**Six-axis heavy robot arm for unloading blow-moulding presses**

**Who needs it, and why**
- Makers of blow-moulded car tanks run their presses three shifts a day. They need an arm, with its gripper, that takes tanks out of the press.
- Line builders buy for them and use the same arm for other heavy work.

**Targets**
- 1,500 a year.
- Payload 185 kg, gripper included, in continuous duty, with its centre up to 200 mm beyond the tool flange.
- Reach 2.8 m to the wrist centre.
- Travel of axes 1 to 6: ±170°, −65/+85°, −180/+70°, ±300°, ±120°, ±360°.
- Speeds: 100, 90, 90, 170, 120 and 190°/s.
- Returns to a position within 0.5 mm at the flange.
- The arm alone, without floor fixing, hoses and gripper: at most 1,500 kg.

**The work**
- Tanks of about 550 × 360 × 370 mm, up to 8 kg.
- Untrimmed tanks are held by their 4 mm flash, trimmed ones by a smooth face, with no tool change between.

**Must fit**
- Tool flange ISO 9409-1-160-11-M12.
- Concrete floor, 250 mm thick.
- The existing control cabinet: 480 V motor supply, 24 V, serial link.
- Fieldbus, 24 V at 2 A and air at 6 bar reach the tool at every angle of axis 6.

**Safety and service**
- ISO 10218-1.
- Every axis holds when power fails, and can be freed singly by hand.
- If control fails at full speed, the structure halts axes 1 to 3.
- A replacement arm stands within 1 mm of the old one at full reach.
- The arm's cabling is exchanged with its plugs on.

**Environment**
- Press hall, 5 to 45 °C, dust and oily mist.

**The maker**
- A robot builder with machining, gear, sheet-metal, welding, moulding and assembly shops, and suppliers of castings, forgings, extrusions, heat treatment, electronics and drives.

---

**What 185 kg asks of each joint**

The weight is 185 × 9.81 = 1,815 N. I set axis 2 at 320 mm from axis 1, the lower arm at 1,075 mm, and the forearm at 1,393 mm along and 200 mm above the elbow. Axis 2 ends at +85°, so the longest reach is 320 + 1,075 × sin 85° + 1,407 = 2,798 mm. The flange lies 200 mm beyond the wrist centre, so the load's centre is 400 mm from it.

Axes 4 and 5 then need 1,815 × 0.4 = 726 Nm. Axis 3 needs 1,815 × 1.793 = 3.3 kNm for the load alone, and axis 2 needs 1,815 × 2.868 = 5.2 kNm. The arm's own weight comes on top. Axis 1 lifts nothing, but has to accelerate 185 × 3.19² = 1,880 kg m² of load.

**Where the elbow's drive sits**

A parallelogram would let motor 3 and its reducer stay down at the shoulder. But the elbow must turn through 250°, and such a linkage locks where its bars line up, within 180°. So the elbow's drive rides on the elbow.

**Springs instead of a counterweight**

Axes 2 and 3 use a cycloidal reducer of RV-500N size, rated at 4,900 Nm. The load alone exceeds that at axis 2. A counterweight that gives 7 kNm on a 0.5 m lever would weigh 1,400 kg, nearly the whole arm's allowance.

Three nested springs in a swinging housing do it instead. They pull on a crank of 228 mm. Over the stroke of 267 mm the force rises from 14 to 33 kN. At +85° the lever is 215 mm, so they give 33 × 0.215 = 7.1 kNm.

**Arms carried from one side**

The reducers' own bearings carry each arm, with no second bearing across a fork. This works because the forearm comes back to the frame's middle plane. The elbow carrier's face is 162 mm from that plane. With the wrist bent sideways the load lies up to 400 mm further out, and tilts the bearing by 1,815 × 0.562 = 1,020 Nm.

The lower arm is a box about 310 × 160 mm with 10 mm walls. Axis 2's peak of 12,250 Nm stresses its narrow middle to about 20 MPa. Stiffness and casting set the walls, not strength.

**Motors and gears**

| Axis | Motor | Ratio | Rated torque | Speed available |
|---|---|---|---|---|
| 1 | 30 Nm, 4,200 rpm | 199 | 3,100 Nm | 127°/s |
| 2, 3 | 30 Nm, 4,200 rpm | 270 | 4,900 Nm | 93°/s |
| 4 | 23 Nm, 2,000 rpm | 56 | 1,200 Nm | 214°/s |
| 5 | 14 Nm, 3,000 rpm | 141.8 | 975 Nm | 127°/s |
| 6 | 6 Nm, 4,200 rpm | 126 | 412 Nm | 200°/s |

On every axis but 4 the gearing limits the rated torque. Axis 6 can hold the full load 412 / 1,815 = 0.23 m off its centre.

Axis 4 must leave its middle open for cables. Its motor therefore sits beside the housing and drives a hollow tube, 60 mm in the bore at its narrowest, through two spur stages. Motor 5 lies lengthwise in the forearm and drives a right-angle gearbox and three gears in the wrist's far cheek.

These gears are 16MnCr5, hobbed and case hardened, with unground teeth. Each mesh has its own adjuster: eccentric bushes, an eccentric pin, or a motor or gearbox that slides under its screws. Each is set to 0.03 mm at its tightest tooth. Two such meshes at axis 5 give at least 0.06 / 84 × 200 = 0.14 mm at the flange.

**Iron below, aluminium at the elbow**

At 1,500 a year the large bodies are sand cast. Cores give closed oil rooms and cable ways in one piece; a weldment would need long oil-tight seams and stress relief before machining. Casting asks for draft, mostly 1.5°, and for 3 mm of stock on machined faces.

Base, frame, lower arm, forearm tube, wrist fork and tilt housing are ductile iron. The arm housing and the 450 mm extender are A356, which saves weight that axes 2 and 3 would lift. Flat covers and brackets are laser-cut sheet, folded where needed; the other covers are cast in A356. Pins and sleeves are turned.

**Stopping a runaway arm**

Axis 1 has a mild steel pin of 46 mm, 312 mm from the axis. Peak torque puts 7,800 / 0.312 = 25 kN on it. At a lever of 56 mm that is about 150 MPa at the socket's mouth, and just under 200 if the tip, 75 mm out, takes it all. Mild steel this thick yields at 215 MPa, so a test has to show that it holds there. In an overrun it should bend before either casting yields, and is then replaced.

Axis 2 meets aluminium tubes, 50 × 5 mm. Peak torque loads one with 12,250 / 0.198 = 62 kN, or 88 MPa. I expect it to fold at some 150 kN.

Axis 3 has polyurethane sleeves on 44 mm posts. They are meant for peak torque and a run-in at teaching speed, not at full speed.

**Cables inside, hoses outside**

A harness straight through axis 1 would twist by 340° in a short height. Instead, 2.5 m of it lies in a spiral round a drum in the base and takes the turn by bending. It passes axes 2 and 3 in loops on the far side. Caps, lids and glands are split, so it goes in with its plugs on. Motor 6's cables take axis 5's travel in a coil under the wrist cover.

The tool's lines run outside in a 45 mm conduit, with a free loop of 1,760 mm for axes 4 and 5. Tied to the tool, it would wind up over axis 6's ±360°. A bought tool changer with a swivel ring, rotary union and slip ring keeps the conduit still.

**A gripper with two faces**

Both kinds of tank must be held without a tool change, so an 80 × 80 mm profile carries cups in front and clamps behind. At 20 m/s², gravity included, an 8 kg tank pulls with 160 N. Six clamps of 150 N, with two gripping faces and a friction of 0.2, hold 360 N. Each of the six 66 mm cups pulls about 170 N at half a bar of vacuum. All six stand in one plane on the two middle rails, 140 × 280 mm between centres. With their rims they cover 206 × 346 mm, for which this tank's four long faces have room. Its ends, 360 × 370 mm, would leave only 7 to 12 mm beside the rims, too little for their rounded edges. Spread to the outer rails, the cups would reach past the long faces too.

The centring cylinders share the clamps' 6 bar. At that pressure their 50 mm bore pushes with 1,180 N, and a jammed tank would put about 150 MPa on the cradle's upper welds, 219 mm away. So a pressure reducer on each cylinder's port lets only 1.5 bar through, which gives 295 N and 37 MPa. Such welds yield at about 65 MPa; their life at one push for every tank has to be worked out.

**Putting it together**

The floor plate, 1,150 mm square and 40 mm thick, is held by twelve M20 anchors. Frame, reducer 1 and base are joined first, then set on two guide sleeves and eight M24 bolts. Motor 1, reducer 2, the lower arm and motor 2 follow. The upper arm and wrist are built on a bench, where their gears are set.

Then come the connector plate and the hose deck, the harness, the balancer (closed under a press), the boards and the covers. Oil filling and mastering on gauge holes come before the gripper. Motor 5 is plugged in through a window in the extender.

**Check against the brief**

- **Payload, continuous: missed at 200 mm out.** I estimate 5,000 Nm at axis 3 and up to 6,000 Nm at axis 2, against 4,900. The motors hold it, but the reducers lose life. Both axes need a larger reducer, rated above 6,000 Nm plus what its own weight adds, with the castings and stops round it widened to suit; its speed and its mass, with 190 kg still free, have to be worked out. Until then, continuous work needs a lighter load or a shorter reach.
- **Reach:** 2,798 mm, which meets 2.8 m only as a rounded figure.
- **Speeds:** met by motor speed, but axes 2 and 3 have to be worked out again with the larger reducer; cycle times to be tested.
- **Travel:** met for each axis alone, with the hose loop over axis 4's ±300° to be tested. The controller bars some combinations, such as axis 2 behind −57° with axis 3 beyond −80°.
- **Repeatability:** to be tested.
- **Mass:** met, 1,310 kg by estimate, but to be worked out again with the larger reducers.
- **Tanks:** the cups fit the tank's four long faces; flash grip and smooth-face grip to be tested. One valve feeds cylinders and clamps, so the test must also show that the tank is centred before the clamps shut.
- **Tool flange and cabinet supplies:** the flange is met, with eleven M12 threads and a 12 mm dowel hole on a 160 mm circle. Motors and brakes suit 480 V and 24 V; whether the cabinet gives the 6.5 A drawn at 24 V, and an RS-485 link, has to be asked of the buyer.
- **Floor:** anchors 170 mm deep fit the slab; their hold is to be tested.
- **Tool lines:** air and fieldbus pass the swivel at every angle; the pressure left at the tool while the ejector draws air is to be measured. The valves on the arm take up to 0.5 A of the tool's 24 V feed, and their fieldbus box and the sensors some 0.2 A, so a feed of 2 A would leave the tool 1.3 A. The feed is therefore laid out for 2.7 A and fused at 3 A, which leaves 2.7 − 0.7 = 2 A. Its cores lose about 2.4 V in the arm; what the cabinet's supply and the floor cable leave at the tool is to be tested.
- **Power failure:** every motor has a spring-applied brake; holding to be tested.
- **Hand release:** met. Six guarded buttons free the brakes singly, but the cabinet's 24 V fails with the mains. In a power cut a 24 V battery of 7 Ah, which comes with the arm and stands beside the cabinet, takes over the buttons' supply. One brake draws up to 0.75 A, so a charge lasts about 7 / 0.75 = 9 hours.
- **Full-speed halt:** axes 1 and 2 to be worked out, then tested, as the load alone brings 1,880 × 1.75² / 2 = 2.9 kJ to axis 1's pin, and the arm and the motor's push add to that; axis 3 missed. It needs crush tubes like axis 2's in place of its sleeves, sized for the energy at 90°/s and the motor's push, and the aluminium arm housing and the lower arm's stop lug have to be checked for the load at which the tubes fold.
- **Replacement arm:** 0.06 mm of play at sleeves 800 mm apart allows about 0.4 mm at full reach; the new base's hole positions and the mastering add to that, so to be tested.
- **Cabling with plugs on:** to be tested, as the spiral has to be laid round its drum through a 130 mm hole.
- **ISO 10218-1 and environment:** not shown yet. The stop circuit's performance level has to be worked out; stopping distances, motor heat at 45 °C and the seals in dust and oily mist are to be tested.
- **Volume:** the processes suit 1,500 a year; not costed.

Weak spots remain. The springs reach an estimated 860 MPa at +85°, so full strokes have a finite life; how many they bear has to be worked out for three shifts a day. The harness bends to 40 mm at its drum tie, where 50 is usual, so the tie has to be moved to widen the bend. Warming by 30 K adds an estimated 7 kN of preload to axis 4's bearings, whose life under it has to be calculated before their cold setting is fixed. The frame's balancer yoke may hold shrinkage, so the first castings are to be tested by ultrasound. Three changes called for here aren't in the model yet: it still has the smaller reducers at axes 2 and 3, with the castings and stops made for them, the sleeves at axis 3, and the tight bend at the drum tie.

design.py (build123d, millimetres) builds the pieces and their assembly, and ends with product, the parts list, where each made piece names the folder of its shop programs. Its other words: bodies: what moves as one, the first standing still; joins: how the copies of a body hold; joints: a tree, each at 0 in the pose drawn; loops: pins that close a linkage; couples: gears, screws, belts and cables; springs: their two ends; order: each copy with the way it comes from, and how far; show: about six seconds of the product at work; stands: false if it is held, hung or bolted down; mounted: what a wall, door or bench holds; yearly: how many are made in a year; spec: the ratings, loads, sizes and flows of such a product; drives: what moves each axis; tools: tool points with their payload; harnesses: wires and cables with their ends, holds and runs, cut to length; tolerances: datums, sizes and fits that matter, by piece. Part 1 of 6:

FILE: design.py
"""Six-axis industrial robot, 185 kg at 2.8 m, on its floor plate, with hose package and suction gripper."""

from contextlib import contextmanager
from dataclasses import dataclass, replace
from functools import cache
from math import acos, asin, atan2, cos, degrees, dist, hypot, pi, radians, sin, tan

from build123d import *


# ---------------------------------------------------------------- Kinds of feature

UP, DOWN = Vector(0, 0, 1), Vector(0, 0, -1)
REAR, FRONT = Vector(1, 0, 0), Vector(-1, 0, 0)
FAR, NEAR = Vector(0, 1, 0), Vector(0, -1, 0)
ORIGIN = Vector(0, 0, 0)
PITCH = {3: 0.5, 4: 0.7, 5: 0.8, 6: 1, 8: 1.25, 10: 1.5, 12: 1.75, 16: 2, 20: 2.5, 24: 3}
CLEARANCE = {3: 3.4, 4: 4.5, 5: 5.5, 6: 6.6, 8: 9, 10: 11, 12: 13.5, 16: 17.5, 20: 22, 24: 28}
STOCK = 3  # machining allowance on castings
DRAFT = 1.5
LEAD_IN = 0.8
PRESS = 0.04  # interference of a press fit
SEAT = 0.02  # a bearing's shaft seat stands this much over size
SLIP = 0.06  # play of a pilot, taken off the shaft
KEYED = 0.02  # play of a keyed input gear, so that its motor draws out by hand
RUBBER = 0.3  # a rubber-covered seal or cap stands this much over size
GASKET, GASKET_FITTED = 1.5, 1.2
GREASE_WAY = 5
WEB, FOLD_INSIDE = 5, 7.5  # thickness of a flanged bracket, and the radius inside its folds
FOLD = FOLD_INSIDE + WEB
SQUARE, SQUARE_WALL = 25, 3  # the gripper's square tube
LIGHT = (20, 20)  # the smallest slotted profile


def on(way, point=ORIGIN, turn=0):
    """The place at a point whose z points that way."""
    across = FAR if abs(way.X) > 0.99 else REAR - way * way.X
    return Location(Plane(Vector(point), x_dir=across, z_dir=way)) * Rot(0, 0, turn)


def spot(way, level, u, v):
    """A point at a level on the way's axis; u and v are the other two of x, y, z."""
    return Vector(level, u, v) if way.X else Vector(u, level, v) if way.Y else Vector(u, v, level)


def polar(radius, angle, about=(0, 0)):
    return about[0] + radius * cos(radians(angle)), about[1] + radius * sin(radians(angle))


def ring(way, centre, circle, count, start=0):
    """Points evenly spaced on a bolt circle."""
    return [(on(way, centre) * Pos(*polar(circle / 2, start + 360 * k / count))).position for k in range(count)]


@dataclass
class Holes:
    """Holes that open toward `way`. sink: diameter and height of a spot face or counterbore above the points."""

    name: str
    way: Vector
    points: list
    d: float
    depth: float
    kind: str = "drill"
    through: bool = True
    sink: tuple = None
    pitch: float = 0

    def places(self, lift=0):
        return [on(self.way, Vector(p) + self.way * lift) for p in self.points]

    @property
    def drill(self):
        return self.d - self.pitch - 0.3 * (self.kind == "ream")

    @property
    def run_out(self):
        """How much deeper than its tap or reamer a blind hole is drilled."""
        return 2 if self.kind == "ream" else 2 * self.pitch

    def voids(self):
        steps = [(self.d, -self.depth, self.depth)]
        if self.run_out and not self.through:
            steps.append((self.drill, -self.depth - self.run_out, self.run_out))
        if self.sink:
            steps.append((self.sink[0], 0, self.sink[1]))
        return [at * Pos(0, 0, z) * Solid.make_cylinder(d / 2, h) for at in self.places() for d, z, h in steps]

    def threads(self):
        return [thread(False, self.d, self.pitch, Vector(p), Vector(p) - self.way * self.depth) for p in self.points]


def thread(male, d, pitch, start, end):
    return {"male": male, "d": d, "pitch": pitch, "from": list(start), "to": list(end)}


def tapped(name, way, points, size, depth, through=False, sink=None, pitch=None):
    return Holes(name, way, points, size, depth, "tap", through, sink, pitch or PITCH[size])


def clear(name, way, points, size, depth, sink=None):
    return Holes(name, way, points, CLEARANCE[size], depth, sink=sink)


def oil_port(way, points, wall):
    """Tapped M20 x 1.5 for a DIN 908 plug."""
    return tapped("oil port", way, points, 20, wall, True, (28, 6), 1.5)


def large_port(way, points, wall):
    """An oil way, tapped M16 x 1.5 for a DIN 906 plug."""
    return [tapped("oil port", way, points, 16, 14, pitch=1.5), Holes("oil way", way, points, 14, wall, through=False)]


def small_port(way, points, wall, d=9):
    """An oil way, tapped M10 x 1 for a DIN 906 plug."""
    return [tapped("oil port", way, points, 10, 12, pitch=1), Holes("oil way", way, points, d, wall, through=False)]


def grease_port(way, point, depth, sink=None):
    """A grease way, tapped M8 x 1 for a DIN 71412 nipple."""
    return [tapped("grease port", way, [point], 8, 7, sink=sink, pitch=1), Holes("grease way", way, [point], GREASE_WAY, depth, through=False)]


def gauge_hole(way, point):
    """One of a pair across a joint: with the axis at zero, a two-pin gauge enters both."""
    return Holes("gauge hole", way, [point], 8, 10, "ream", False)


@dataclass
class Seat:
    """A round recess or facing: its floor's middle, diameter and height. hole: what is open before it is cut."""

    name: str
    way: Vector
    floor: tuple
    d: float
    height: float
    hole: float = 0
    fit: bool = False
    lead_in: float = LEAD_IN

    def voids(self):
        r, h = self.d / 2, self.height
        mouth = [(r, h - self.lead_in), (r + self.lead_in, h)] if self.fit else [(r, h)]
        return [spun(self.way, self.floor, [(0, 0), (r, 0), *mouth, (0, h)])]


def facing(name, way, centre, d, hole=0):
    return Seat(name, way, centre, d, STOCK + 1, hole)


def bore(name, way, mouth, d, depth, cored=True):
    """An H7 bore with a lead-in."""
    return Seat(name, way, Vector(mouth) - way * depth, d, depth, d - 2 * STOCK if cored else 0, True)


@dataclass
class Flat:
    """A milled flat or keyseat: its floor's middle, length, width, height and corner radius."""

    name: str
    way: Vector
    floor: tuple
    length: float
    width: float
    height: float = STOCK + 1
    corner: float = 31.5

    def voids(self):
        with BuildPart() as void:
            with BuildSketch(Plane(on(self.way, self.floor))):
                short, long = sorted((self.length, self.width))
                if short > 2 * self.corner:
                    RectangleRounded(self.length, self.width, self.corner)
                else:
                    SlotOverall(long, short, rotation=90 * (self.width > self.length))
            extrude(amount=self.height)
        return [void.part]


@dataclass
class Turned:
    """A turned shape from z = 0 up: steps (diameter, length) or tapers (diameter, length, end diameter)."""

    outside: list
    inside: list = ()
    chamfer: float = LEAD_IN
    groove: float = None  # diameter of a circlip's groove, whose edges stay sharp

    @property
    def length(self):
        return sum(step[1] for step in self.outside)

    def line(self, inner=False):
        """Points (diameter, z), with a chamfer on each outward corner; a step between two fits is a short taper."""
        steps, sign, c = (self.inside, -1, self.chamfer) if inner else (self.outside, 1, self.chamfer)
        steps = [(s[0], s[1], s[2] if len(s) > 2 else s[0]) for s in steps]
        points, z = [], 0
        for k, (d0, length, d1) in enumerate(steps):
            first = d0 and (k == 0 or sign * (d0 - steps[k - 1][2]) > 2.5 * c)
            last = d1 and (k == len(steps) - 1 or sign * (d1 - steps[k + 1][0]) > 2.5 * c)
            if self.groove and k:
                first, last = first and steps[k - 1][0] != self.groove, last and steps[(k + 1) % len(steps)][0] != self.groove
            taper = k and 0 < abs(d0 - steps[k - 1][2]) < 1
            points += [(d0 - sign * 2 * c, z), (d0, z + c)] if first else [(d0, z + taper)]
            z += length
            points += [(d1, z - c), (d1 - sign * 2 * c, z)] if last else [(d1, z)]
        return list(dict.fromkeys(points)) or [(0, 0), (0, self.length)]


@dataclass
class Gear:
    """Involute spur teeth, 20 degrees, between two heights of a turned blank; a tooth points along x."""

    module: float
    teeth: int
    start: float
    end: float
    backlash: float  # taken off each tooth
    fillet: float = 0  # at the root, drawn where it is over a millimetre

    @property
    def tip(self):
        return self.module * (self.teeth + 2)

    def distance(self, other):
        return self.module * (self.teeth + other.teeth) / 2

    def mesh(self, other, other_turn, bearing):
        """How far this gear is turned to mesh with the other, from which it lies at that bearing."""
        return bearing + 180 - (180 - (bearing - other_turn) * other.teeth) / self.teeth


@dataclass
class Key:
    """A DIN 6885 parallel key on a shaft."""

    shaft: float
    width: float
    height: float
    length: float

    @property
    def floor(self):
        return self.shaft / 2 - 0.6 * self.height

    @property
    def roof(self):
        return self.floor + self.height + 0.2


@dataclass
class Motor:
    """A servo motor: its flange face is z = 0 and its shaft points up."""

    flats: float
    flange: float
    length: float
    pilot: float
    circle: float
    screw: int
    shaft: float
    key: Key
    cover: float = 0
    plate: float = 14
    end_socket: bool = False
    centre_hole: bool = False

    def shaft_thread(self):
        return tapped("centre hole DIN 332", UP, [(0, 0, self.shaft)] * self.centre_hole, 8, 19)

    def sockets(self):
        """The mouths of its power socket and its resolver socket, or of the gland that grips its flying leads."""
        if self.end_socket:
            return [on(DOWN, (0, y, -self.length - self.cover - 12)) for y in (-SOCKET_ASIDE, SOCKET_ASIDE)]
        if self.cover:
            return [on(REAR, (self.flats / 2 + 4, y, SOCKET_BACK - self.length)) for y in (-SOCKET_ASIDE / 2, SOCKET_ASIDE)]
        return [on(REAR, (self.flats / 2 + 4, 0, -MOTOR_6_Z))]

    def bolts(self):
        return clear("flange", DOWN, ring(DOWN, (0, 0, -self.plate), self.circle, 4, 45), self.screw, self.plate)

    def cover_points(self, z):
        return ring(UP, (0, 0, z), self.flats - 16, 4, 45)

    def cover_threads(self):
        return tapped("cover screws", DOWN, self.cover_points(-self.length), 5, 10)

    def cover_cuts(self):
        return [
            Flat("joint face", DOWN, ORIGIN, self.flats + 140, self.flats + 10),
            clear("cover screws", UP, self.cover_points(5), 5, 5, (18, self.cover)),
        ] + [Holes("socket hole", UP, [(0, s * SOCKET_ASIDE, self.cover)], d + 1, 5) for s, d in zip((1, -1), SOCKET_BODIES)] * self.end_socket

    def seat(self, name, way, centre, wall, depth, slide=0):
        """Pilot bore, O-ring recess and threads in the casting that carries it; it can slide so far each way."""
        centre = Vector(centre)
        return [
            Seat(f"{name} O-ring recess", way, centre - way * O_RING_DEPTH, self.pilot + 9, O_RING_DEPTH, self.pilot - 6),
            bore(f"{name} pilot", way, centre - way * O_RING_DEPTH, self.pilot + 2 * slide, wall),
            tapped(f"{name} screws", way, ring(way, centre, self.circle, 4, 45), self.screw, depth),
        ]


@dataclass
class Reducer:
    """A cycloidal reducer: its case's seat face is z = 0 and its carrier points up. Bolts: circle, count, size."""

    pilot: float
    pilot_length: float
    flange: float
    flange_length: float
    case_length: float
    carrier: float
    length: float
    case_bolts: tuple
    carrier_bolts: tuple

    def case_points(self, way, centre):
        return ring(way, centre, *self.case_bolts[:2], 180 / self.case_bolts[1])

    def carrier_points(self, way, centre):
        return ring(way, centre, *self.carrier_bolts[:2])

    def bolts(self):
        return clear("case", UP, self.case_points(UP, (0, 0, self.flange_length)), self.case_bolts[2], self.flange_length)

    def threads(self):
        size = self.carrier_bolts[2]
        return tapped("carrier", UP, self.carrier_points(UP, (0, 0, self.length)), size, 2 * size)


@dataclass
class Sheet:
    """A flat cut piece on z = 0: corners (x, y, radius), holes (x, y, diameter), windows (x, y, length, width, radius)."""

    thickness: float
    corners: list
    holes: list = ()
    windows: list = ()
    threads: list = ()  # x, y, size
    openings: list = ()  # corners of each


@dataclass
class Folded:
    """A strip along x, folded about y: straight legs, the angles between them, and holes (leg, along, y, diameter)."""

    thickness: float
    width: float
    legs: list
    angles: list
    holes: list = ()

    @property
    def radius(self):
        return 1.5 * self.thickness

    def pivot(self, angle):
        """Height of a fold's centre above the underside."""
        return self.thickness + self.radius if angle > 0 else -self.radius

    def leg(self, k):
        """The underside of leg k, at its start."""
        place = Location()
        for length, angle in zip(self.legs[:k], self.angles):
            place = place * Pos(length, 0, self.pivot(angle)) * Rot(0, -angle, 0) * Pos(0, 0, -self.pivot(angle))
        return place


@dataclass
class Flanged:
    """An upright web with its back at y, and its corners (x, z, radius) anticlockwise.

    Each flange (corner, length) is folded toward +y on the edge that begins at that corner. The cuts are drilled after folding.
    """

    y: float
    corners: list
    flanges: list
    cuts: list

    def edge(self, k):
        """Start, end and outward normal of an edge, in the flat."""
        start, end = (Vector(*self.corners[(k + n) % len(self.corners)][:2]) for n in (0, 1))
        return start, end, (end - start).cross(UP).normalized()


@dataclass
class Series:
    """A family of slotted profiles. slot: half of its T-slot, as across and deep; screw: what its core is tapped for."""

    grid: float
    slot: list
    screw: int

    @property
    def core(self):
        return round(self.screw - PITCH[self.screw], 1)


SLOT_8 = Series(40, [(4.1, 0), (4.1, 4.3), (10, 4.3), (10, 6.5), (5, 12.2)], 8)
SLOT_5 = Series(20, [(2.6, 0), (2.6, 1.8), (5.7, 1.8), (5.7, 3.2), (2.6, 6.3)], 5)
BAR_HOLLOWS = {(80, 80): (26, 26), (40, 20): (5.5, 8)}  # half diagonals


@dataclass
class Bar:
    """A length of slotted aluminium profile along z, drilled along x at some heights; its cores may be tapped."""

    length: float
    drilled: tuple = ()
    tapped_ends: tuple = ()
    size: tuple = (40, 40)

    @property
    def series(self):
        return SLOT_5 if min(self.size) < SLOT_8.grid else SLOT_8

    def slots(self, width):
        return [(k + 0.5) * self.series.grid - width / 2 for k in range(width // self.series.grid)]

    def cores(self):
        return [(x, y) for x in self.slots(self.size[0]) for y in self.slots(self.size[1])]

    def cuts(self):
        screw, depth = self.series.screw, self.size[0]
        ends = [tapped("core", way, [(*c, self.length * (way.Z > 0)) for c in self.cores()], screw, 24, True) for way in self.tapped_ends]
        return ends + [clear("cross holes", REAR, [(depth / 2, 0, z) for z in self.drilled], screw, depth)] * bool(self.drilled)


@dataclass
class SquareTube:
    """A length of square tube along z. holes: way, height and screw of each; mitres: at its start and its end, rising toward +x."""

    length: float
    holes: list = ()
    mitres: tuple = (0, 0)

    def cuts(self):
        return [clear("cross hole", way, [way * SQUARE / 2 + UP * z], screw, SQUARE) for way, z, screw in self.holes]


def oblong(x0, x1, y0, y1, radius):
    return [(x0, y0, radius), (x1, y0, radius), (x1, y1, radius), (x0, y1, radius)]


def tangents(circles):
    """The angle of the outward normal of each straight that joins one circle to the next."""
    return [
        degrees(atan2(b[1] - a[1], b[0] - a[0]) - acos((a[2] - b[2]) / hypot(b[0] - a[0], b[1] - a[1])))
        for a, b in zip(circles, circles[1:] + circles[:1])
    ]


def cornered(circles, inset=0):
    """The outline round circles, as corners (x, y, radius)."""
    normals, corners = tangents(circles), []
    for k, (u, v, radius) in enumerate(circles):
        half = (normals[k] - normals[k - 1]) % 360 / 2
        corners.append((*polar((radius - inset) / cos(radians(half)), normals[k] - half, (u, v)), radius - inset))
    return corners


def belt(way, level, circles, inset=0):
    """The outline that runs anticlockwise round circles (u, v, radius); a negative radius makes a hollow."""
    circles = [(u, v, r - inset) for u, v, r in circles]
    normals, edges = tangents(circles), []
    for k, (here, there) in enumerate(zip(circles, circles[1:] + circles[:1])):
        sweep = (normals[k] - normals[k - 1]) % 360 - 360 * (here[2] < 0)
        arc = [spot(way, level, *polar(here[2], normals[k - 1] + sweep * f, here)) for f in (0, 0.5, 1)]
        edges += [Edge.make_three_point_arc(*arc), Edge.make_line(arc[2], spot(way, level, *polar(there[2], normals[k], there)))]
    return Wire(edges)


def spaced(wire, count):
    """Points evenly spaced round an outline, on whole millimetres."""
    return [Vector(*(round(c) for c in wire.position_at(k / count))) for k in range(count)]


def octagon(flats, radius):
    return [(*polar((flats / 2 - radius) / cos(pi / 8), 22.5 + 45 * k), radius) for k in range(8)]


def square(length, width, radius, about=(0, 0)):
    u, v = length / 2 - radius, width / 2 - radius
    return [(about[0] + a * u, about[1] + b * v, radius) for a, b in ((1, 1), (-1, 1), (-1, -1), (1, -1))]


# ---------------------------------------------------------------- Axes and pose

SHOULDER_X, SHOULDER_Z = -320, 780
LOWER_ARM = 1075
ELBOW_OFFSET = 200
FOREARM = 1393
FLANGE = 200
PLATE_SIZE, PLATE_THICK = 1150, 40
POSE = {1: 58, 2: -57, 3: 69.5, 4: 0, 5: -83, 6: -15}
LIMITS = {1: (-170, 170), 2: (-65, 85), 3: (-180, 70), 4: (-300, 300), 5: (-120, 120), 6: (-360, 360)}

AT_FRAME = Pos(0, 0, PLATE_THICK)
AT_BASE = AT_FRAME * Rot(0, 0, -POSE[1])
AT_PLATE = Rot(0, 0, 45 - POSE[1])
AT_LOWER = AT_FRAME * Pos(SHOULDER_X, 0, SHOULDER_Z) * Rot(0, -POSE[2], 0)
AT_UPPER = AT_LOWER * Pos(0, 0, LOWER_ARM) * Rot(0, -POSE[3], 0) * Pos(0, 0, ELBOW_OFFSET)
AT_WRIST = AT_UPPER * Pos(-FOREARM, 0, 0)
AT_TILT = AT_WRIST * Rot(0, -90 - POSE[5], 0)
AT_TOOL = AT_TILT * Pos(0, 0, FLANGE) * Rot(0, 0, POSE[6])

# ---------------------------------------------------------------- Motors, reducers, bearings and gears

O_RING_CORD, O_RING_DEPTH, O_RING_GROOVE = 3, 2.4, 4
PILOT_RING = -8  # where the O-ring lies on a reducer's pilot
MAIN_MOTOR = Motor(flats=172, flange=180, length=205, pilot=130, circle=200, screw=12, shaft=70, key=Key(32, 10, 8, 50), cover=45)
MOTOR_4 = Motor(flats=140, flange=142, length=221, pilot=110, circle=165, screw=10, shaft=24, key=Key(22, 6, 6, 15), cover=40, plate=16, end_socket=True, centre_hole=True)
MOTOR_5 = Motor(flats=108, flange=110, length=230, pilot=95, circle=130, screw=8, shaft=50, key=Key(24, 8, 7, 22), end_socket=True)
MOTOR_6 = Motor(flats=96, flange=98, length=165, pilot=80, circle=115, screw=8, shaft=36, key=Key(19, 6, 6, 22))
SOCKET_BACK = 22  # a motor's sockets lie this far from its rear end
SOCKET_ASIDE, SOCKET_BODIES = 24, (24, 14)  # off the middle; diameters for power and resolver

REDUCER_1 = Reducer(380, 22, 440, 45, 82, 310, 95, (410, 16, 12), (260, 12, 16))  # RV-320C size
REDUCER_2 = Reducer(284, 32, 325, 35, 80, 253, 92, (305, 16, 12), (200, 12, 16))  # RV-500N size, axes 2 and 3
REDUCER_6 = Reducer(133, 18, 159, 20, 37, 118, 44, (146, 16, 6), (76, 9, 10))  # RV-42N size
RATIO = {1: 35.61, 2: 270.18, 3: 270.18, 5: 57.4, 6: 126}
MOTOR_TO_REDUCER = 200  # flange to seat, axes 2 and 3

# Bore, outside and width
BEARINGS = {
    "32024": (120, 180, 38), "32020": (100, 150, 32), "32916": (80, 110, 20), "30204": (20, 47, 15.25),
    "NUP2307": (35, 80, 31), "22208": (40, 80, 23), "NA4910-2RS": (50, 72, 23), "NA4905": (25, 42, 17),
}
SEALS = {"150x180": (150, 180, 15), "130x160": (130, 160, 12), "80x100": (80, 100, 7), "50x68": (50, 68, 8)}

# Gears. The wrist's teeth are hobbed and case hardened but not ground
# They are cut thin, for 0.08, 0.10 and twice 0.16 mm of backlash on standard centres. Each of the four meshes has an adjuster of its own,
# by which it is set, from the axis toward the motor, to 0.03 mm at its tightest tooth:
# the layshaft by two eccentric bushes and the idler by its eccentric pin, each pressed in with its mark at the angle that a trial gives;
# motor 4 and gearbox 5 by sliding them under their screws, and the bush of pinion 5's outer bearing is turned to follow.
ECCENTRIC, MOTOR_4_SLIDE = 0.2, 0.3  # travel each way
THROW_STOCK = 2 * ECCENTRIC + 0.1  # an eccentric face is ground off centre out of so much more metal
CLOSED_IN = 0.1  # axis 5's centres are this much under the standard ones with the adjusters at mid travel
CENTRE_GEAR, PINION_1 = Gear(3, 123, -78, -48, 0.12), Gear(3, 22, 20, 55, 0.12)
PINION_4, LAY_WHEEL = Gear(1.5, 17, 35, 57, 0.04), Gear(1.5, 119, 0, 18, 0.04)
LAY_PINION, WHEEL_4 = Gear(2, 17, 46, 86, 0.05), Gear(2, 136, 33, 71, 0.05)
FACE_5 = 48
PINION_5, IDLER_5, WHEEL_5 = Gear(4, 17, 0, FACE_5 + 2, 0.08, fillet=2), Gear(4, 37, 0, FACE_5, 0.08), Gear(4, 42, 38, 38 + FACE_5, 0.08)
LAY_KEY, TUBE_KEY, OUTPUT_KEY = Key(26, 8, 7, 18), Key(95, 25, 14, 63), Key(32, 10, 8, 45)
PINION_1_BLANK = Turned([(56, PINION_1.start), (PINION_1.tip, 35)], [(32 - PRESS, 55)])
PINION_4_BLANK = Turned([(48, 12), (48, 9, 31), (21, 14), (PINION_4.tip, 22)], [(22 - SEAT, 16), (10, 41)], 0.5)  # its hub stays soft
LAY_WHEEL_BLANK = Turned([(LAY_WHEEL.tip, 18)], [(26, 18)], 0.5)
LAY_BEARING, LAY_SHIM = BEARINGS["30204"][2], 0.5
LAYSHAFT_BLANK = Turned([(20 + SEAT, LAY_BEARING), (26 + PRESS, 30.75), (LAY_PINION.tip, 40), (26, 4.25), (20 + SEAT, LAY_BEARING)], chamfer=0.5)
LAY_SPAN = LAYSHAFT_BLANK.length + LAY_SHIM
BUSH_WALL = 5
LAY_BUSH, PINION_BUSH = (Turned([(d + 2 * BUSH_WALL + 2 * PRESS, width)], [(d - THROW_STOCK, width)]) for d, width in ((47, 15), BEARINGS["NA4905"][1:]))
WHEEL_4_BLANK = Turned([(122, WHEEL_4.start), (WHEEL_4.tip, 38)], [(TUBE_KEY.shaft, WHEEL_4.end)])
PINION_5_BLANK = Turned([(PINION_5.tip, PINION_5.end)], [(OUTPUT_KEY.shaft - PRESS, PINION_5.end)])
IDLER_LIP, IDLER_BEARING = 8.5, BEARINGS["NUP2307"][2]
IDLER_5_BLANK = Turned([(IDLER_5.tip, FACE_5)], [(72, IDLER_LIP), (80 - SEAT, IDLER_BEARING), (83.5, 2.65), (80 - SEAT, 5.85)], groove=83.5)
WHEEL_5_BLANK = Turned([(80 - SLIP, 6), (80 + SEAT, 29), (94, 3), (WHEEL_5.tip, FACE_5)], [(0, 48), (80, WHEEL_5.end - 48)])

# ---------------------------------------------------------------- Floor plate, base and connector box

ANCHORS = [polar(hypot(510, v), 90 * k + degrees(atan2(v, 510))) for k in range(4) for v in (-390, 0, 390)]
FOOT_RADIUS, FOOT_SPREAD, FOOT_THICK = 400, 7.5, 38
FEET = (45, 135, 225, 315)
GUIDED_FEET = (135, 315)
GUIDE_SLEEVE = Turned([(45 + PRESS, 20), (45 - SLIP, 28)], [(25, 48)])
SLEEVE_SINK = 20
GLIDE_DISC = Sheet(3, oblong(-280, 280, -280, 280, 280), [(x, 0, 9) for x in (-22, 22)])  # under the harness, inside the base
GLIDE_THREADS = tapped("glide disc screws", UP, [(x, y, PLATE_THICK) for x, y, _ in GLIDE_DISC.holes], 8, 14)
PLATE_CUTS = [
    clear("anchor holes", UP, [(*p, PLATE_THICK) for p in ANCHORS], 20, PLATE_THICK),
    tapped("foot bolts", UP, [(*polar(FOOT_RADIUS, a - 45 + s * FOOT_SPREAD), PLATE_THICK) for a in FEET for s in (-1, 1)], 24, PLATE_THICK, True),
    *[bore("guide sleeve seat", UP, (*polar(FOOT_RADIUS, a - 45), PLATE_THICK), 45, SLEEVE_SINK, False) for a in GUIDED_FEET],
]

SEAT_1 = 310  # height of the frame's seat on reducer 1
DECK_TOP = SEAT_1 - REDUCER_1.length + 5
HUB_WALL = 36  # under the heads of the M16 x 60 carrier screws
DECK_UNDER = DECK_TOP - 5 - HUB_WALL
DRUM_RADIUS, DRUM_TOP, BASE_WALL = 326, 175, 18
NECK_END = 385
STOP_ANGLE, STOP_RADIUS = 215, 312  # the cutter's holder passes the skirt on its way into the pin's socket
STOP_BOSSES = range(60, 345, 15)
# The lug that the stop pin meets stands in a buttress, which ends just under the pin. It is stronger than the pin
LUG, LUG_TOP = square(82, 62, 12, (STOP_RADIUS, 0)), 262
BUTTRESS, BUTTRESS_TOP = [(306, 58, 10), (246, 58, 10), (246, -58, 10), (306, -58, 10)], 220
CLAMP_PITCH = {"large": 52, "small": 33}
CLAMP_HEIGHT = {"large": 50, "small": 28}
CLAMP_BORE = {"large": 32, "small": 14}
NUT_PLATE = 6
UNDER_CLAMP = Pos(0, 0, CLAMP_HEIGHT["large"])  # where a hanging clamp has its nut plate


def clamp_points(place, size):
    return [(place * Pos(side * CLAMP_PITCH[size] / 2, 0, 0)).position for side in (-1, 1)]


BASE_CLAMP = on(DOWN, (335, 0, 130), 90)  # its screws come down through the neck's roof
BASE_CLAMP_BOLTS = clear("clamp screws", UP, clamp_points(BASE_CLAMP * Pos(0, 0, -43), "large"), 6, 43, (14, 12))
FOOT_HOLES = clear("foot bolts", UP, [(*polar(FOOT_RADIUS, a + s * FOOT_SPREAD), FOOT_THICK) for a in FEET for s in (-1, 1)], 24, FOOT_THICK, (48, 6))
BASE_BOLTS = clear("carrier screws", DOWN, REDUCER_1.carrier_points(DOWN, (0, 0, DECK_UNDER)), 16, HUB_WALL)
SUMP_Z = DECK_TOP - 8
DRAIN_AT, SUMP_OUTLET = Vector(-273, 34, SUMP_Z - 8), -92  # axis 1's oil drains to the outside, opposite the connector box
BASE_DRAIN = large_port(FRONT, [DRAIN_AT], SUMP_OUTLET - DRAIN_AT.X)
EARTH_THREAD = tapped("earth stud", REAR, [(NECK_END, -135, 90)], 6, 12)
BOX_THREADS = tapped("box screws", REAR, [(NECK_END, y, z) for y in (-135, 135) for z in (40, 140)], 8, 18)


def from_behind(holes):
    """The same through holes, drilled from their other end."""
    return replace(holes, way=-holes.way, points=[Vector(p) - holes.way * holes.depth for p in holes.points])


BASE_CUTS = [
    facing("sole", DOWN, ORIGIN, 960, 560),
    facing("screw face", DOWN, (0, 0, DECK_UNDER), 296, 144),
    BASE_CLAMP_BOLTS,
    facing("deck", UP, (0, 0, DECK_TOP), 360, 144),
    Seat("carrier pilot", UP, (0, 0, DECK_TOP - 5), REDUCER_1.carrier, 5, 144, True),
    Seat("oil sump", UP, (0, 0, SUMP_Z), 218, 3, 144),
    Seat("sleeve seal seat", UP, (0, 0, SUMP_Z - 12), 160, 12, 144, True),
    Holes("sump outlet", UP, [(SUMP_OUTLET, DRAIN_AT.Y, SUMP_Z)], 18, 18, through=False),
    from_behind(BASE_BOLTS),
    FOOT_HOLES,
    *[bore("sole, guide sleeve hole", DOWN, polar(FOOT_RADIUS, a), 45, FOOT_THICK + 4, False) for a in GUIDED_FEET],
    tapped("movable stop holes", UP, [(*polar(298, a), DRUM_TOP + 3) for a in STOP_BOSSES], 12, 20, sink=(22, 8)),
    Flat("neck face", REAR, (NECK_END, 0, 92), 450, 205, 7),
    BOX_THREADS,
    EARTH_THREAD,
]

BOX_END, BOX_HALF, BOX_HEIGHT, BOX_SHEET, POST = 570, 270, 196, 3, 20
BOX_FLOOR = 2
TAPPED_SHEET = 5  # a diameter of thread for M4 and M5
EARTH_NUT = 5.2
BOX_FOLD = 2.5 * BOX_SHEET  # outside radius
POST_X = (NECK_END + 20, BOX_END - POST / 2)
POST_Y = BOX_HALF - BOX_SHEET - POST / 2
POST_SIDE, POST_FACE = (40, 156), (60, 136)  # heights of the screws
POST_CUTS = [
    tapped("side screws", FAR, [(0, POST / 2, z) for z in POST_SIDE], 6, POST, True),
    tapped("plate screws", REAR, [(POST / 2, 0, z) for z in POST_FACE], 6, POST, True),
    tapped("lid screw", UP, [(0, 0, BOX_HEIGHT)], 6, 16),
]
BOX_SIDE, BOX_BACK = BOX_END - NECK_END - BOX_FOLD, 2 * (BOX_HALF - BOX_FOLD)
BOX_SHELL = Folded(BOX_SHEET, BOX_HEIGHT, [BOX_SIDE, BOX_BACK, BOX_SIDE], [90, 90], [
    *[(0, BOX_END - x, z - BOX_HEIGHT / 2, 7) for x in POST_X for z in POST_SIDE],
    *[(2, BOX_SIDE - BOX_END + x, z - BOX_HEIGHT / 2, 7) for x in POST_X for z in POST_SIDE],
    *[(1, BOX_BACK / 2 + y, z - BOX_FLOOR - BOX_HEIGHT / 2, 9) for _, y, z in BOX_THREADS.points],
    *[(1, BOX_BACK / 2 + y, z - BOX_FLOOR - BOX_HEIGHT / 2, 6.6) for _, y, z in EARTH_THREAD.points],
    (1, BOX_BACK / 2, 0, 130),
])
SOCKET_Y = {"power": -120, "signal": 20, "customer": 170}
SOCKET_Z = 105
SOCKET_WINDOWS = {"power": 112, "customer": 65}  # heavy-duty housings of sizes 24B and 10B
SOCKET_SCREWS = {name: [(s * (length + 18) / 2, y) for s in (-1, 1) for y in (-16, 16)] for name, length in SOCKET_WINDOWS.items()}
SOCKET_SCREWS["signal"] = [(-13, -13), (13, 13)]
PLATE_EARTH = (-215, 60)
CONNECTOR_PLATE = Sheet(
    TAPPED_SHEET, oblong(-BOX_HALF, BOX_HALF, 0, BOX_HEIGHT, 3),
    holes=[*[(s * POST_Y, z, 6.6) for s in (-1, 1) for z in POST_FACE], (SOCKET_Y["signal"], SOCKET_Z, 24)],
    windows=[(SOCKET_Y[name], SOCKET_Z, length, 35, 3) for name, length in SOCKET_WINDOWS.items()],
    threads=[*[(y + u, SOCKET_Z + v, 4) for name, y in SOCKET_Y.items() for u, v in SOCKET_SCREWS[name]], (*PLATE_EARTH, 6)],
)
BOX_LID = Sheet(
    BOX_SHEET,
    [(348, -225, 10), (388, -282, 10), (562, -282, 10), (588, -256, 10), (588, 256, 10), (562, 282, 10), (388, 282, 10), (348, 225, 10)],
    holes=[(x, s * POST_Y, 6.6) for x in POST_X for s in (-1, 1)],
)
GUARD_START, GUARD_WIDTH = 546, 212
GUARD_MIDDLE = GUARD_WIDTH / 2 - PLATE_THICK + 1
CABLE_GUARD = Folded(5, GUARD_WIDTH, [115, 300, 160], [-43, -40], [(0, POST_X[1] - GUARD_START, GUARD_MIDDLE - BOX_FLOOR - z, 7) for z in POST_SIDE])

# ---------------------------------------------------------------- Frame

SHOULDER = (SHOULDER_X, SHOULDER_Z)
SKIRT_RADIUS, SKIRT_BOTTOM, SKIRT_TOP = 272, 235, 360
HUB_RADIUS, HUB_TOP = 210, 413
CHEEK = [(*SHOULDER, 245), (-300, 425, 90), (-160, 380, 45), (0, 540, -115)]
CHEEK_Y, CHEEK_WALL = -170, 16
SEAT_2 = 10  # y of the frame's seat for reducer 2
MOTOR_2_Y = SEAT_2 - MOTOR_TO_REDUCER
MOTOR_1_ANGLE, MOTOR_1_Z = -61, 425
MOTOR_1_AT = polar(CENTRE_GEAR.distance(PINION_1), MOTOR_1_ANGLE)
TRUNNION, BALANCER_Y = (305, 625), 110
EAR = [(*TRUNNION, 84), (150, 375, 40), (185, 365, 32)]
EAR_INNER, EAR_OUTER = 168, 207  # from the balancer's middle
HATCH = [(-160, 590, 14), (-405, 590, 14), (-405, 530, 14), (-342, 446, 14), (-160, 446, 14)]
HATCH_Y = -175
HATCH_WINDOW = [(-180, 578, 12), (-382, 578, 12), (-382, 532, 12), (-328, 458, 12), (-180, 458, 12)]
HATCH_THREADS = tapped("board cover screws", NEAR, [(x, HATCH_Y, z) for x, z, _ in HATCH], 5, 12)
BRACKET_Y = -180
BRACKET_THREADS = tapped("bracket screws", NEAR, [(-125, BRACKET_Y, 755), (-140, BRACKET_Y, 690)], 10, 18, sink=(38, 4))
FRAME_CLAMP = on(UP, (-80, 140, 430))
# Axis 2 is stopped by the ends of a ridge on the lower arm. Each meets a soft pad on an aluminium tube that stands on a cast lug.
# The tube holds the drive's peak torque; in an overrun it folds at some 150 kN, takes up 4 kJ within 10 degrees,
# before the balancer's springs close up, and is then renewed
RIDGE_ENDS, RIDGE_HEAD = (90, 130), 12  # angles on the lower arm; how far each end's face stands beyond its angle
CHEEK_FAR = 8  # the cheek's far face, as cast
CRUSH_D, CRUSH_BORE, CRUSH_LENGTH, CRUSH_FLOOR, CRUSH_PAD = 50, 40, 100, 8, 8
CRUSH_TUBE = Turned([(CRUSH_D, CRUSH_LENGTH)], [(0, CRUSH_FLOOR), (CRUSH_BORE, CRUSH_LENGTH - CRUSH_FLOOR)], 0.5)
CRUSH_HOLE = clear("lug screw", DOWN, [ORIGIN], 10, CRUSH_FLOOR)
CRUSH_RADIUS, CRUSH_Y, CRUSH_FOOT = 198, 39, 88  # the tube's axis; how far its foot lies behind the tangent point
CRUSH_OVERRUN = 11.5  # degrees beyond the range at which the ridge's end lies square on the folded tube
# For each stop: x runs out from axis 2, y along it, and z toward the ridge or, at the forward stop, away from it
CRUSH_SITES = [
    (Pos(spot(FAR, 0, *SHOULDER)) * Rot(0, side * CRUSH_OVERRUN - end - limit, 0), side) for end, limit, side in zip(RIDGE_ENDS, LIMITS[2], (1, -1))
]
CRUSH_THREADS = [tapped("crush tube screw", Plane(at).z_dir * side, [(at * Pos(CRUSH_RADIUS, CRUSH_Y, -side * CRUSH_FOOT)).position], 10, 20) for at, side in CRUSH_SITES]
# Axis 3 is stopped by polyurethane sleeves on quenched and tempered posts
POST_THREAD, POST_SHANK, POST_COLLAR, POST_D, DAMPER_D, DAMPER_LENGTH = 30, 33, 10, 44, 76, 39
DAMPER_POST = Turned([(POST_THREAD, POST_SHANK - 5), (POST_THREAD - 3, 5), (62, POST_COLLAR), (POST_D, DAMPER_LENGTH), (POST_D + 3, 3)])
POST_FLATS = [Flat("spanner flat", UP, side * 37.5 + UP * (POST_SHANK + 3), 70, 20, POST_COLLAR - 3, 10) for side in (NEAR, FAR)]
GROMMET_AT, GROMMET_HOLE, GROMMET_LENGTH, GROMMET_BORE = (-115, -75, 510), 76, 44, 22  # the hole passes the D-sub plug
CRANK, CRANK_ANGLE = 228, -9  # the balancer's dead centre lies 5 degrees behind upright
CRANK_AT = polar(CRANK, CRANK_ANGLE + POSE[2], SHOULDER)
STOP_AT = polar(STOP_RADIUS, STOP_ANGLE)
STOP_FACE = 300
# In an overrun the mild steel stop pin bends over at the mouth of its socket, which saves both castings, and is then renewed
STOP_D, STOP_OUT = 46, 75
STOP_BOSS, STOP_DEPTH, STOP_SINK = 90, 70, 59
STOP_BOSS_TOP = STOP_FACE + STOP_DEPTH + 35
STOP_PIN = Turned([(STOP_D - SLIP, STOP_OUT + STOP_DEPTH)], [(20, STOP_SINK), (13.5, STOP_OUT + STOP_DEPTH - STOP_SINK)])
SLEEVE_Z = 415
# The sleeve's flange is drawn up against a face that is cut with reducer 1's seat
SLEEVE_D, SLEEVE_FLANGE, SLEEVE_RING, SLEEVE_SEAT, SLEEVE_CIRCLE = 130 - SLIP, 229, 234, 399, 150
SLEEVE = Turned([(SLEEVE_D, SLEEVE_FLANGE - 8), (168, 8), (SLEEVE_D, 3), (130 - 2 * O_RING_DEPTH, O_RING_GROOVE), (SLEEVE_D, 8)], [(112, 238), (112, 6, 120)], 2)
SLEEVE_THREADS = tapped("flange screws", UP, ring(UP, (0, 0, SLEEVE_FLANGE), SLEEVE_CIRCLE, 4, 45), 6, 8, True)
SLEEVE_HOLES = clear("sleeve screws", UP, ring(UP, (0, 0, SLEEVE_Z), SLEEVE_CIRCLE, 4, 45), 6, SLEEVE_Z - SLEEVE_SEAT)
SLEEVE_GLAND_Y, LID_SCREWS = -36, [polar(SLEEVE_CIRCLE / 2 + 1, a) for a in (-12, -75)]  # beside the balancer
LID_THREADS = tapped("sleeve lid screws", UP, [(side * x, y, SLEEVE_Z) for side in (-1, 1) for x, y in LID_SCREWS], 6, 9)
# A carrier hangs through the sleeve and turns the harness and a drum with the frame. Round the drum the harness lies in a spiral on a plastic disc,
# and takes axis 1's turn as a clock spring does, by bending and not by twist
CABLE_DRUM, CARRIER_TIE = Turned([(160, 38)], [(120, 22), (0, 16)], 2), 138
CARRIER = Folded(5, 40, [28, 350, 162], [-90, 90], [
    *[(0, 10, y, 6.6) for y in (-10, 10)], *[(2, along, 0, 6.6) for along in (18, 58)], *[(2, CARRIER_TIE + side * 12, 0, 11) for side in (-1, 1)],
])
CABLE_DRUM_THREADS = tapped("carrier screws", UP, [(x, 0, CABLE_DRUM.length) for x in (-20, 20)], 6, 16, True)
CABLE_DRUM_AT = CARRIER.leg(2) * Pos(38, 0, -CABLE_DRUM.length)
CARRIER_AT = Pos(0, 86, SLEEVE_Z) * Rot(0, 0, -90)
CARRIER_THREADS = tapped("carrier screws", UP, [(CARRIER_AT * Pos(x, y)).position for _, x, y, _ in CARRIER.holes[:2]], 6, 9)
BALANCER_BOSS, NEEDLE_SEAT = 164, 22  # from the balancer's middle; length of the pin's journal
# The needle bearing's inner ring stands still under the load. The pin slides into it by hand (g6), and shuts it in against the seat's floor
NEEDLE_JOURNAL, NEEDLE_END_PLAY = 49.98, 0.5
TRUNNION_PIN = Turned([(NEEDLE_JOURNAL, NEEDLE_SEAT / 2 - 2), (48.5, 4), (NEEDLE_JOURNAL, NEEDLE_SEAT / 2 - 2), (56 - SLIP, EAR_OUTER - BALANCER_BOSS), (104, 12)])
# Grease goes from a sunk nipple to the groove under the hole in the needle bearing's inner ring
TRUNNION_GREASE = grease_port(UP, (0, 0, TRUNNION_PIN.length - 10), TRUNNION_PIN.length - 8 - NEEDLE_SEAT / 2, (20, 10))
TRUNNION_CROSS_WAY = Holes("grease way", REAR, [(24.25, 0, NEEDLE_SEAT / 2)], 3, 24.25, through=False)
THRUST_RING = Turned([(100, 3.9)], [(56.4, 3.9)], 0.5)  # faced to suit the gap beside the cast ear
TRUNNION_HOLES = clear("flange screws", UP, ring(UP, (0, 0, TRUNNION_PIN.length - 6), 82, 4, 45), 8, 6, (15, 6))
LIFTING_AT = polar(212, 112, SHOULDER)
LIFTING_EYE = tapped("lifting eye", NEAR, [spot(NEAR, CHEEK_Y - 3, *LIFTING_AT)], 20, 30, sink=(40, 6))
FRAME_OIL = [
    oil_port(NEAR, [spot(NEAR, MOTOR_2_Y + 1, *polar(128, a, SHOULDER)) for a in (108, 252)], 40),
    oil_port(UP, [(*polar(150, 25), HUB_TOP - 1)], 18),
]
FRAME_LEVEL = large_port(Vector(polar(1, -50)), [(*polar(117, -50, MOTOR_1_AT), 388)], 36)
FRAME_CUTS = [
    facing("reducer 1 seat", DOWN, (0, 0, SEAT_1), 460, 370),
    bore("reducer 1 pilot", DOWN, (0, 0, SEAT_1), REDUCER_1.pilot, 26),
    tapped("reducer 1 screws", DOWN, REDUCER_1.case_points(DOWN, (0, 0, SEAT_1)), 12, 24),
    facing("stop pin face", DOWN, (*STOP_AT, STOP_FACE), 54),
    bore("stop pin hole", DOWN, (*STOP_AT, STOP_FACE), STOP_D, STOP_DEPTH, False),
    tapped("stop pin screw", DOWN, [(*STOP_AT, STOP_FACE + STOP_DEPTH)], 12, 17),
    Flat("motor 1 face", UP, (MOTOR_1_AT[0], MOTOR_1_AT[1] - 50, MOTOR_1_Z), 250, 282, corner=20),
    *MAIN_MOTOR.seat("motor 1", UP, (*MOTOR_1_AT, MOTOR_1_Z), 24, 19),
    facing("sleeve seat", DOWN, (0, 0, SLEEVE_SEAT), 176, 124),
    bore("sleeve pilot", DOWN, (0, 0, SLEEVE_SEAT), 130, SLEEVE_Z + 1 - SLEEVE_SEAT),
    SLEEVE_HOLES,
    LID_THREADS,
    CARRIER_THREADS,
    tapped("clamp screws", UP, clamp_points(FRAME_CLAMP, "large"), 6, 14),
    facing("motor 2 face", NEAR, spot(NEAR, MOTOR_2_Y, *SHOULDER), 310, 124),
    *MAIN_MOTOR.seat("motor 2", NEAR, spot(NEAR, MOTOR_2_Y, *SHOULDER), 36, 25),
    Flat("board cover face", NEAR, (-305, HATCH_Y, 518), 390, 190),
    HATCH_THREADS,
    BRACKET_THREADS,
    LIFTING_EYE,
    tapped("equipment holes", NEAR, [(-520, CHEEK_Y, z) for z in (785, 815)], 6, 10),
    facing("reducer 2 seat", FAR, spot(FAR, SEAT_2, *SHOULDER), 340, 276),
    facing("access hole face", FAR, spot(FAR, SEAT_2, *CRANK_AT), 104, 54),
    bore("reducer 2 pilot", FAR, spot(FAR, SEAT_2, *SHOULDER), REDUCER_2.pilot, 35),
    tapped("reducer 2 screws", FAR, REDUCER_2.case_points(FAR, spot(FAR, SEAT_2, *SHOULDER)), 12, 24),
    bore("access hole", FAR, spot(FAR, SEAT_2, *CRANK_AT), 60, 34),
    *FRAME_OIL,
]
for side in (NEAR, FAR):
    ear_face = spot(side, BALANCER_Y + side.Y * EAR_OUTER, *TRUNNION)
    FRAME_CUTS += [
        facing("trunnion face", side, ear_face, 124, 50),
        bore("trunnion bore", side, ear_face, 56, EAR_OUTER - EAR_INNER + 1),
        tapped("trunnion screws", side, ring(side, ear_face, 82, 4, 45), 8, 17),
    ]

GLAND_PITCH, GLAND_BORE = 60, {"large": 32, "medium": 22, "small": 19}
BRACKET_GLAND = (-72, 600)
# The harness is fitted and exchanged with its plugs on: each plate that it passes is slotted or made of two like halves, which its split gland bridges
SPLIT, GLAND_HOLE, BRACKET_SLOT = 0.2, 40, 26  # half the gap between two halves


def half_plate(radius, holes, gland_y=0, rim=None):
    """One half of a round plate; rim: other corners for its second quarter."""
    r = GLAND_HOLE / 2
    rim = rim or [(radius, radius, radius - SPLIT), (SPLIT, radius, 0)]
    notch = [(SPLIT, gland_y + r, 0), (r, gland_y + r, r - SPLIT), (r, gland_y - r, r - SPLIT), (SPLIT, gland_y - r, 0)]
    return Sheet(TAPPED_SHEET, [(SPLIT, -radius, 0), (radius, -radius, radius - SPLIT), *rim, *notch], holes, threads=[(GLAND_PITCH / 2, gland_y, 5)])


LID_RADIUS, LID_NOTCH = 86, (CARRIER.width / 2 + 1, 45)  # the lid clears the carrier and the heads of the sleeve's screws
SLEEVE_LID = half_plate(
    LID_RADIUS, [*[(*p, 6.6) for p in LID_SCREWS], *[(p.X, p.Y, 12) for p in SLEEVE_HOLES.points if p.X > 0]], SLEEVE_GLAND_Y,
    [(LID_RADIUS, 66, LID_RADIUS - 2), (LID_NOTCH[0], 84, 0), (*LID_NOTCH, 1), (SPLIT, LID_NOTCH[1], 0)],
)
BRACKET_TOP, BRACKET_ARM_AT = 808, (-25, -135)
BRACKET_ARM = Folded(WEB, 70, [92, 125, 175], [15, -15], [*[(0, along, 0, 9) for along in (16, 62)], *[(2, along, 0, 9) for along in (70, 130)]])
BRACKET_ARM_THREADS = tapped("arm screws", UP, [(BRACKET_ARM_AT[0] + x, BRACKET_ARM_AT[1], BRACKET_TOP) for _, x, _, _ in BRACKET_ARM.holes[:2]], 8, WEB, True)
CABLE_BRACKET = Flanged(
    BRACKET_Y,
    [(66, BRACKET_TOP - FOLD, 0), (-72, BRACKET_TOP - FOLD, 0), (-104, 778, 20), (-162, 772, 10), (-164, 730, 40), (-176, 695, 20), (-112, 640, 10), (-112, 570, 8),
     *[(BRACKET_GLAND[0] + side * BRACKET_SLOT / 2, *end) for side in (-1, 1) for end in ((BRACKET_GLAND[1] + BRACKET_SLOT / 2, 12), (570, 2))[::side]],
     (-32, 570, 8), (-32, 620, 8), (-42, 635, 0), (-42, 715, 0), (-42, 734, 10), (66, 759, 8)],
    [(0, 78), (14, 45)],
    [clear("frame screws", NEAR, [(x, y - WEB, z) for x, y, z in BRACKET_THREADS.points], 10, WEB),
     tapped("gland screws", NEAR, [(BRACKET_GLAND[0] + s * GLAND_PITCH / 2, BRACKET_Y - WEB, BRACKET_GLAND[1]) for s in (-1, 1)], 5, WEB, True),
     BRACKET_ARM_THREADS],
)

# The arm carries the ball-joint clamp for a second, lower hose package; a cone and a cap shut it
BALL_CLAMP_AT = Pos(*BRACKET_ARM_AT, BRACKET_TOP) * BRACKET_ARM.leg(2) * Pos(100, 0, WEB)
BALL_CLAMP_RADIUS, BALL_CLAMP_HEIGHT = 46, 48
BALL_CLAMP_THREADS = tapped("foot", DOWN, [(x, 0, 0) for x in (-30, 30)], 8, 14)

# The boards hang on the inside of their cover: middle (x, z), length, width
MEASURING_BOARD, BRAKE_BOARD = ((-305, 553), 150, 60), ((-274, 485), 124, 52)
BOARD_THICK, STANDOFF = 1.6, 12
BUTTON_PITCH, BUTTON_ROW = 20, -6
BATTERY_AT, BATTERY_LUGS = (-196, 550), (-32, 32)
RESOLVER_PLUG, JACK_SCREWS = (-25, -17), 63.5  # D-sub 37


def board_holes(board):
    _, length, width = board
    return [(a * (length / 2 - 5), b * (width / 2 - 5)) for a in (-1, 1) for b in (-1, 1)]


BUTTONS = [((k - 2.5) * BUTTON_PITCH, BUTTON_ROW) for k in range(6)]
KEYPAD_AT = (BRAKE_BOARD[0][0], BRAKE_BOARD[0][1] + BUTTON_ROW)
KEYPAD_MAT, GUARD_SCREWS = 2, (-64, 64)
BLANK_AT, BLANK_HOLE = (-188, KEYPAD_AT[1]), 16  # a spare cable entry, shut by a plug
BUTTON_GUARD = Sheet(3, oblong(-70, 70, -15, 15, 5), [*[(x, 0, 3.4) for x in GUARD_SCREWS], *[(x, 0, 16) for x, _ in BUTTONS]])  # each cap lies 1 under its face
STANDOFFS = [(b[0][0] + x, b[0][1] + z) for b in (MEASURING_BOARD, BRAKE_BOARD) for x, z in board_holes(b)]
BATTERY_STUDS = [(BATTERY_AT[0], BATTERY_AT[1] + z) for z in BATTERY_LUGS]
BOARD_COVER = Sheet(
    3, [(-146, 604, 14), (-419, 604, 14), (-419, 525, 14), (-349, 432, 14), (-146, 432, 14)],
    holes=[*[(x, z, 5.5) for x, z, _ in HATCH], *[(*p, 4.2) for p in STANDOFFS], *[(*p, 4) for p in BATTERY_STUDS], (*BLANK_AT, BLANK_HOLE)],
    windows=[(*KEYPAD_AT, 5 * BUTTON_PITCH + 16, 14, 3)],
    threads=[(KEYPAD_AT[0] + x, KEYPAD_AT[1], 3) for x in GUARD_SCREWS],
)
BOARD_GASKET = Sheet(GASKET, BOARD_COVER.corners, BOARD_COVER.holes[: len(HATCH)], openings=[cornered(HATCH_WINDOW)])
COVER_Y = HATCH_Y - GASKET_FITTED

# ---------------------------------------------------------------- Lower arm: z runs from axis 2 to axis 3

ARM = [(0, 0, 178), (624, 320, -500), (-1020, 920, 1200), (14, LOWER_ARM, 162), (708, 210, 900)]
ARM_INNER, ARM_PARTING, ARM_OUTER, ARM_WALL = 172, 200, 332, 10
SEAT_3 = 70  # y of the arm housing's seat for reducer 3
HUBS = [(0, SEAT_2 + REDUCER_2.length), (LOWER_ARM, SEAT_3 + REDUCER_2.length)]  # z, and y of the carrier's face
CAP_Y, CAP_OPENING, CAP_CIRCLE = 336, 240, 260
CRANK_PIN = polar(CRANK, CRANK_ANGLE)
CRANK_FACES = (136, 196)
ARM_PORT = (3, 531)
ARM_BOSSES = [(ARM_PORT[0] + x, ARM_PORT[1] + z) for x in (-72, 72) for z in (-70, 70)]
RIDGE_RADIUS, RIDGE_Y = 220, 14
ELBOW_STOP, ELBOW_LUG = 193, 60
ARM_PAD_Y = ARM_OUTER - ARM_WALL - 6  # inside, opposite the port, for a tie mount and an earth stud
ARM_TIE, ARM_EARTH = (tapped(name, NEAR, [(ARM_PORT[0] + x, ARM_PAD_Y, ARM_PORT[1])], size, ARM_OUTER - ARM_PAD_Y, True) for name, x, size in (("tie mount", 16, 5), ("earth stud", -18, 6)))
ARM_FRONT = tangents(ARM)[3]  # the way its flat front face looks
WEAR_PAD = Sheet(8, oblong(-30, 30, -20, 20, 4), [(x, 0, 6.6) for x in (-18, 18)])
WEAR_PAD_AT = Pos(spot(FAR, ARM_PARTING, *polar(ARM[3][2], ARM_FRONT, ARM[3]))) * Rot(0, 90 - ARM_FRONT, 0) * Rot(-DRAFT, 0, 0) * Pos(-395, 45, 0)
WEAR_PAD_THREADS = tapped("wear pad screws", Plane(WEAR_PAD_AT).z_dir, [(WEAR_PAD_AT * Pos(x, y)).position for x, y, _ in WEAR_PAD.holes], 6, ARM_WALL + 0.5, True)
ARM_BOLTS = [clear("carrier screws", FAR, REDUCER_2.carrier_points(FAR, (0, y + HUB_WALL, z)), 16, HUB_WALL) for z, y in HUBS]
ARM_CUTS = [
    *[facing("hub face", NEAR, (0, y - 5, z), 324 if z == 0 else 290, 130) for z, y in HUBS],
    *[Seat("carrier pilot", NEAR, (0, y, z), REDUCER_2.carrier, 5, 130, True) for z, y in HUBS],
    *[from_behind(holes) for holes in ARM_BOLTS],
    from_behind(ARM_TIE),
    from_behind(ARM_EARTH),
    facing("crank face", NEAR, spot(NEAR, CRANK_FACES[0], *CRANK_PIN), 92, 44),
    tapped("equipment holes", NEAR, [(x, ARM_INNER - 4, z) for x, z in ARM_BOSSES], 12, 14, True, (20, 4)),
    Seat("crank back", FAR, spot(FAR, CRANK_FACES[1], *CRANK_PIN), 72, 5, 44),
    bore("crank bore", FAR, spot(FAR, CRANK_FACES[1], *CRANK_PIN), 50, 61),
]
for hub, (z, y) in zip(("shoulder", "elbow"), HUBS):
    ARM_CUTS += [
        facing(f"{hub} cap face", FAR, (0, CAP_Y, z), 296, CAP_OPENING),
        facing(f"{hub} screw face", FAR, (0, y + HUB_WALL, z), 234, 130),
        tapped(f"{hub} cap screws", FAR, ring(FAR, (0, CAP_Y, z), CAP_CIRCLE, 6), 6, 10),
    ]
ARM_CAP = half_plate(139, [(*polar(CAP_CIRCLE / 2, a), 6.6) for a in (-60, 0, 60)])

# ---------------------------------------------------------------- Balancer: z runs from the trunnions to the eye

BALANCER_RADIUS, BALANCER_WALL = 150, 12
BALANCER_REAR, BALANCER_JOINT = -200, -140
BALANCER_FLOOR, FLOOR_STEP, BALANCER_NOSE, GUIDE_RING_Z = 328, 4, 344, 296
BALANCER_RIM, BALANCER_CIRCLE = 165, 304
ROD_TO_EYE, EYE_SHANK, EYE_NECK, EYE_HALF = 596, 36, 68, 21


def balancer_length(angle):
    """Trunnion to crank pin at an angle of axis 2."""
    x, z = polar(CRANK, CRANK_ANGLE + angle, SHOULDER)
    return hypot(x - TRUNNION[0], z - TRUNNION[1])


BALANCER_LENGTH = balancer_length(POSE[2])
ROD_Z = BALANCER_LENGTH - ROD_TO_EYE
AT_BALANCER = AT_FRAME * Pos(spot(FAR, BALANCER_Y, *TRUNNION)) * Rot(0, degrees(atan2(CRANK_AT[0] - TRUNNION[0], CRANK_AT[1] - TRUNNION[1])), 0)
_, NEEDLE_D, NEEDLE_WIDTH = BEARINGS["NA4910-2RS"]
BALANCER_CUTS = [
    facing("joint face", DOWN, (0, 0, BALANCER_JOINT), 340, 274),
    tapped("cover screws", DOWN, ring(DOWN, (0, 0, BALANCER_JOINT), BALANCER_CIRCLE, 10), 10, 18),
    facing("nose", UP, (0, 0, BALANCER_NOSE), 280, 78),
    bore("guide ring seat", UP, (0, 0, BALANCER_NOSE), 84, BALANCER_NOSE - GUIDE_RING_Z + 1),
    *[facing("trunnion boss", side, side * BALANCER_BOSS, 124) for side in (NEAR, FAR)],
    *[bore("bearing seat", side, side * BALANCER_BOSS, NEEDLE_D - SEAT, NEEDLE_WIDTH, False) for side in (NEAR, FAR)],
    *[Seat("ring relief", side, side * (BALANCER_BOSS - NEEDLE_WIDTH - NEEDLE_END_PLAY), 65, NEEDLE_END_PLAY) for side in (NEAR, FAR)],
]
# A nipple in the nose feeds the room between the guide ring and the wiper
WIPER = (70, 84, 8)
NOSE_GREASE = grease_port(UP, (54, 0, BALANCER_NOSE), 22)
NOSE_CROSS_WAY = Holes("grease way", spot(FAR, 0, *polar(1, 150)), [spot(FAR, 0, *polar(18, 150, (55, BALANCER_NOSE - 20.5)))], 4, 18, through=False)
BALANCER_BOLTS = clear("cover screws", DOWN, ring(DOWN, (0, 0, BALANCER_JOINT - 55), BALANCER_CIRCLE, 10), 10, 55, (18, 6))  # their heads stand proud
# Six screws draw the guide tube's end onto the cover: the joint stays shut up to 500 Nm, and the balancer's weight asks 190
GUIDE_TUBE_Z, GUIDE_PILOT, GUIDE_D, GUIDE_CIRCLE = -185, 3, 50, 33
GUIDE_TUBE = Turned([(GUIDE_D, 340)], [(15, 340)])
GUIDE_TUBE_THREADS = tapped("cover screws", DOWN, ring(DOWN, ORIGIN, GUIDE_CIRCLE, 6), 8, 17)
GUIDE_TUBE_BOLTS = clear("guide tube screws", DOWN, ring(DOWN, (0, 0, BALANCER_REAR + 4), GUIDE_CIRCLE, 6), 8, GUIDE_TUBE_Z - BALANCER_REAR - 4, (14, 4))
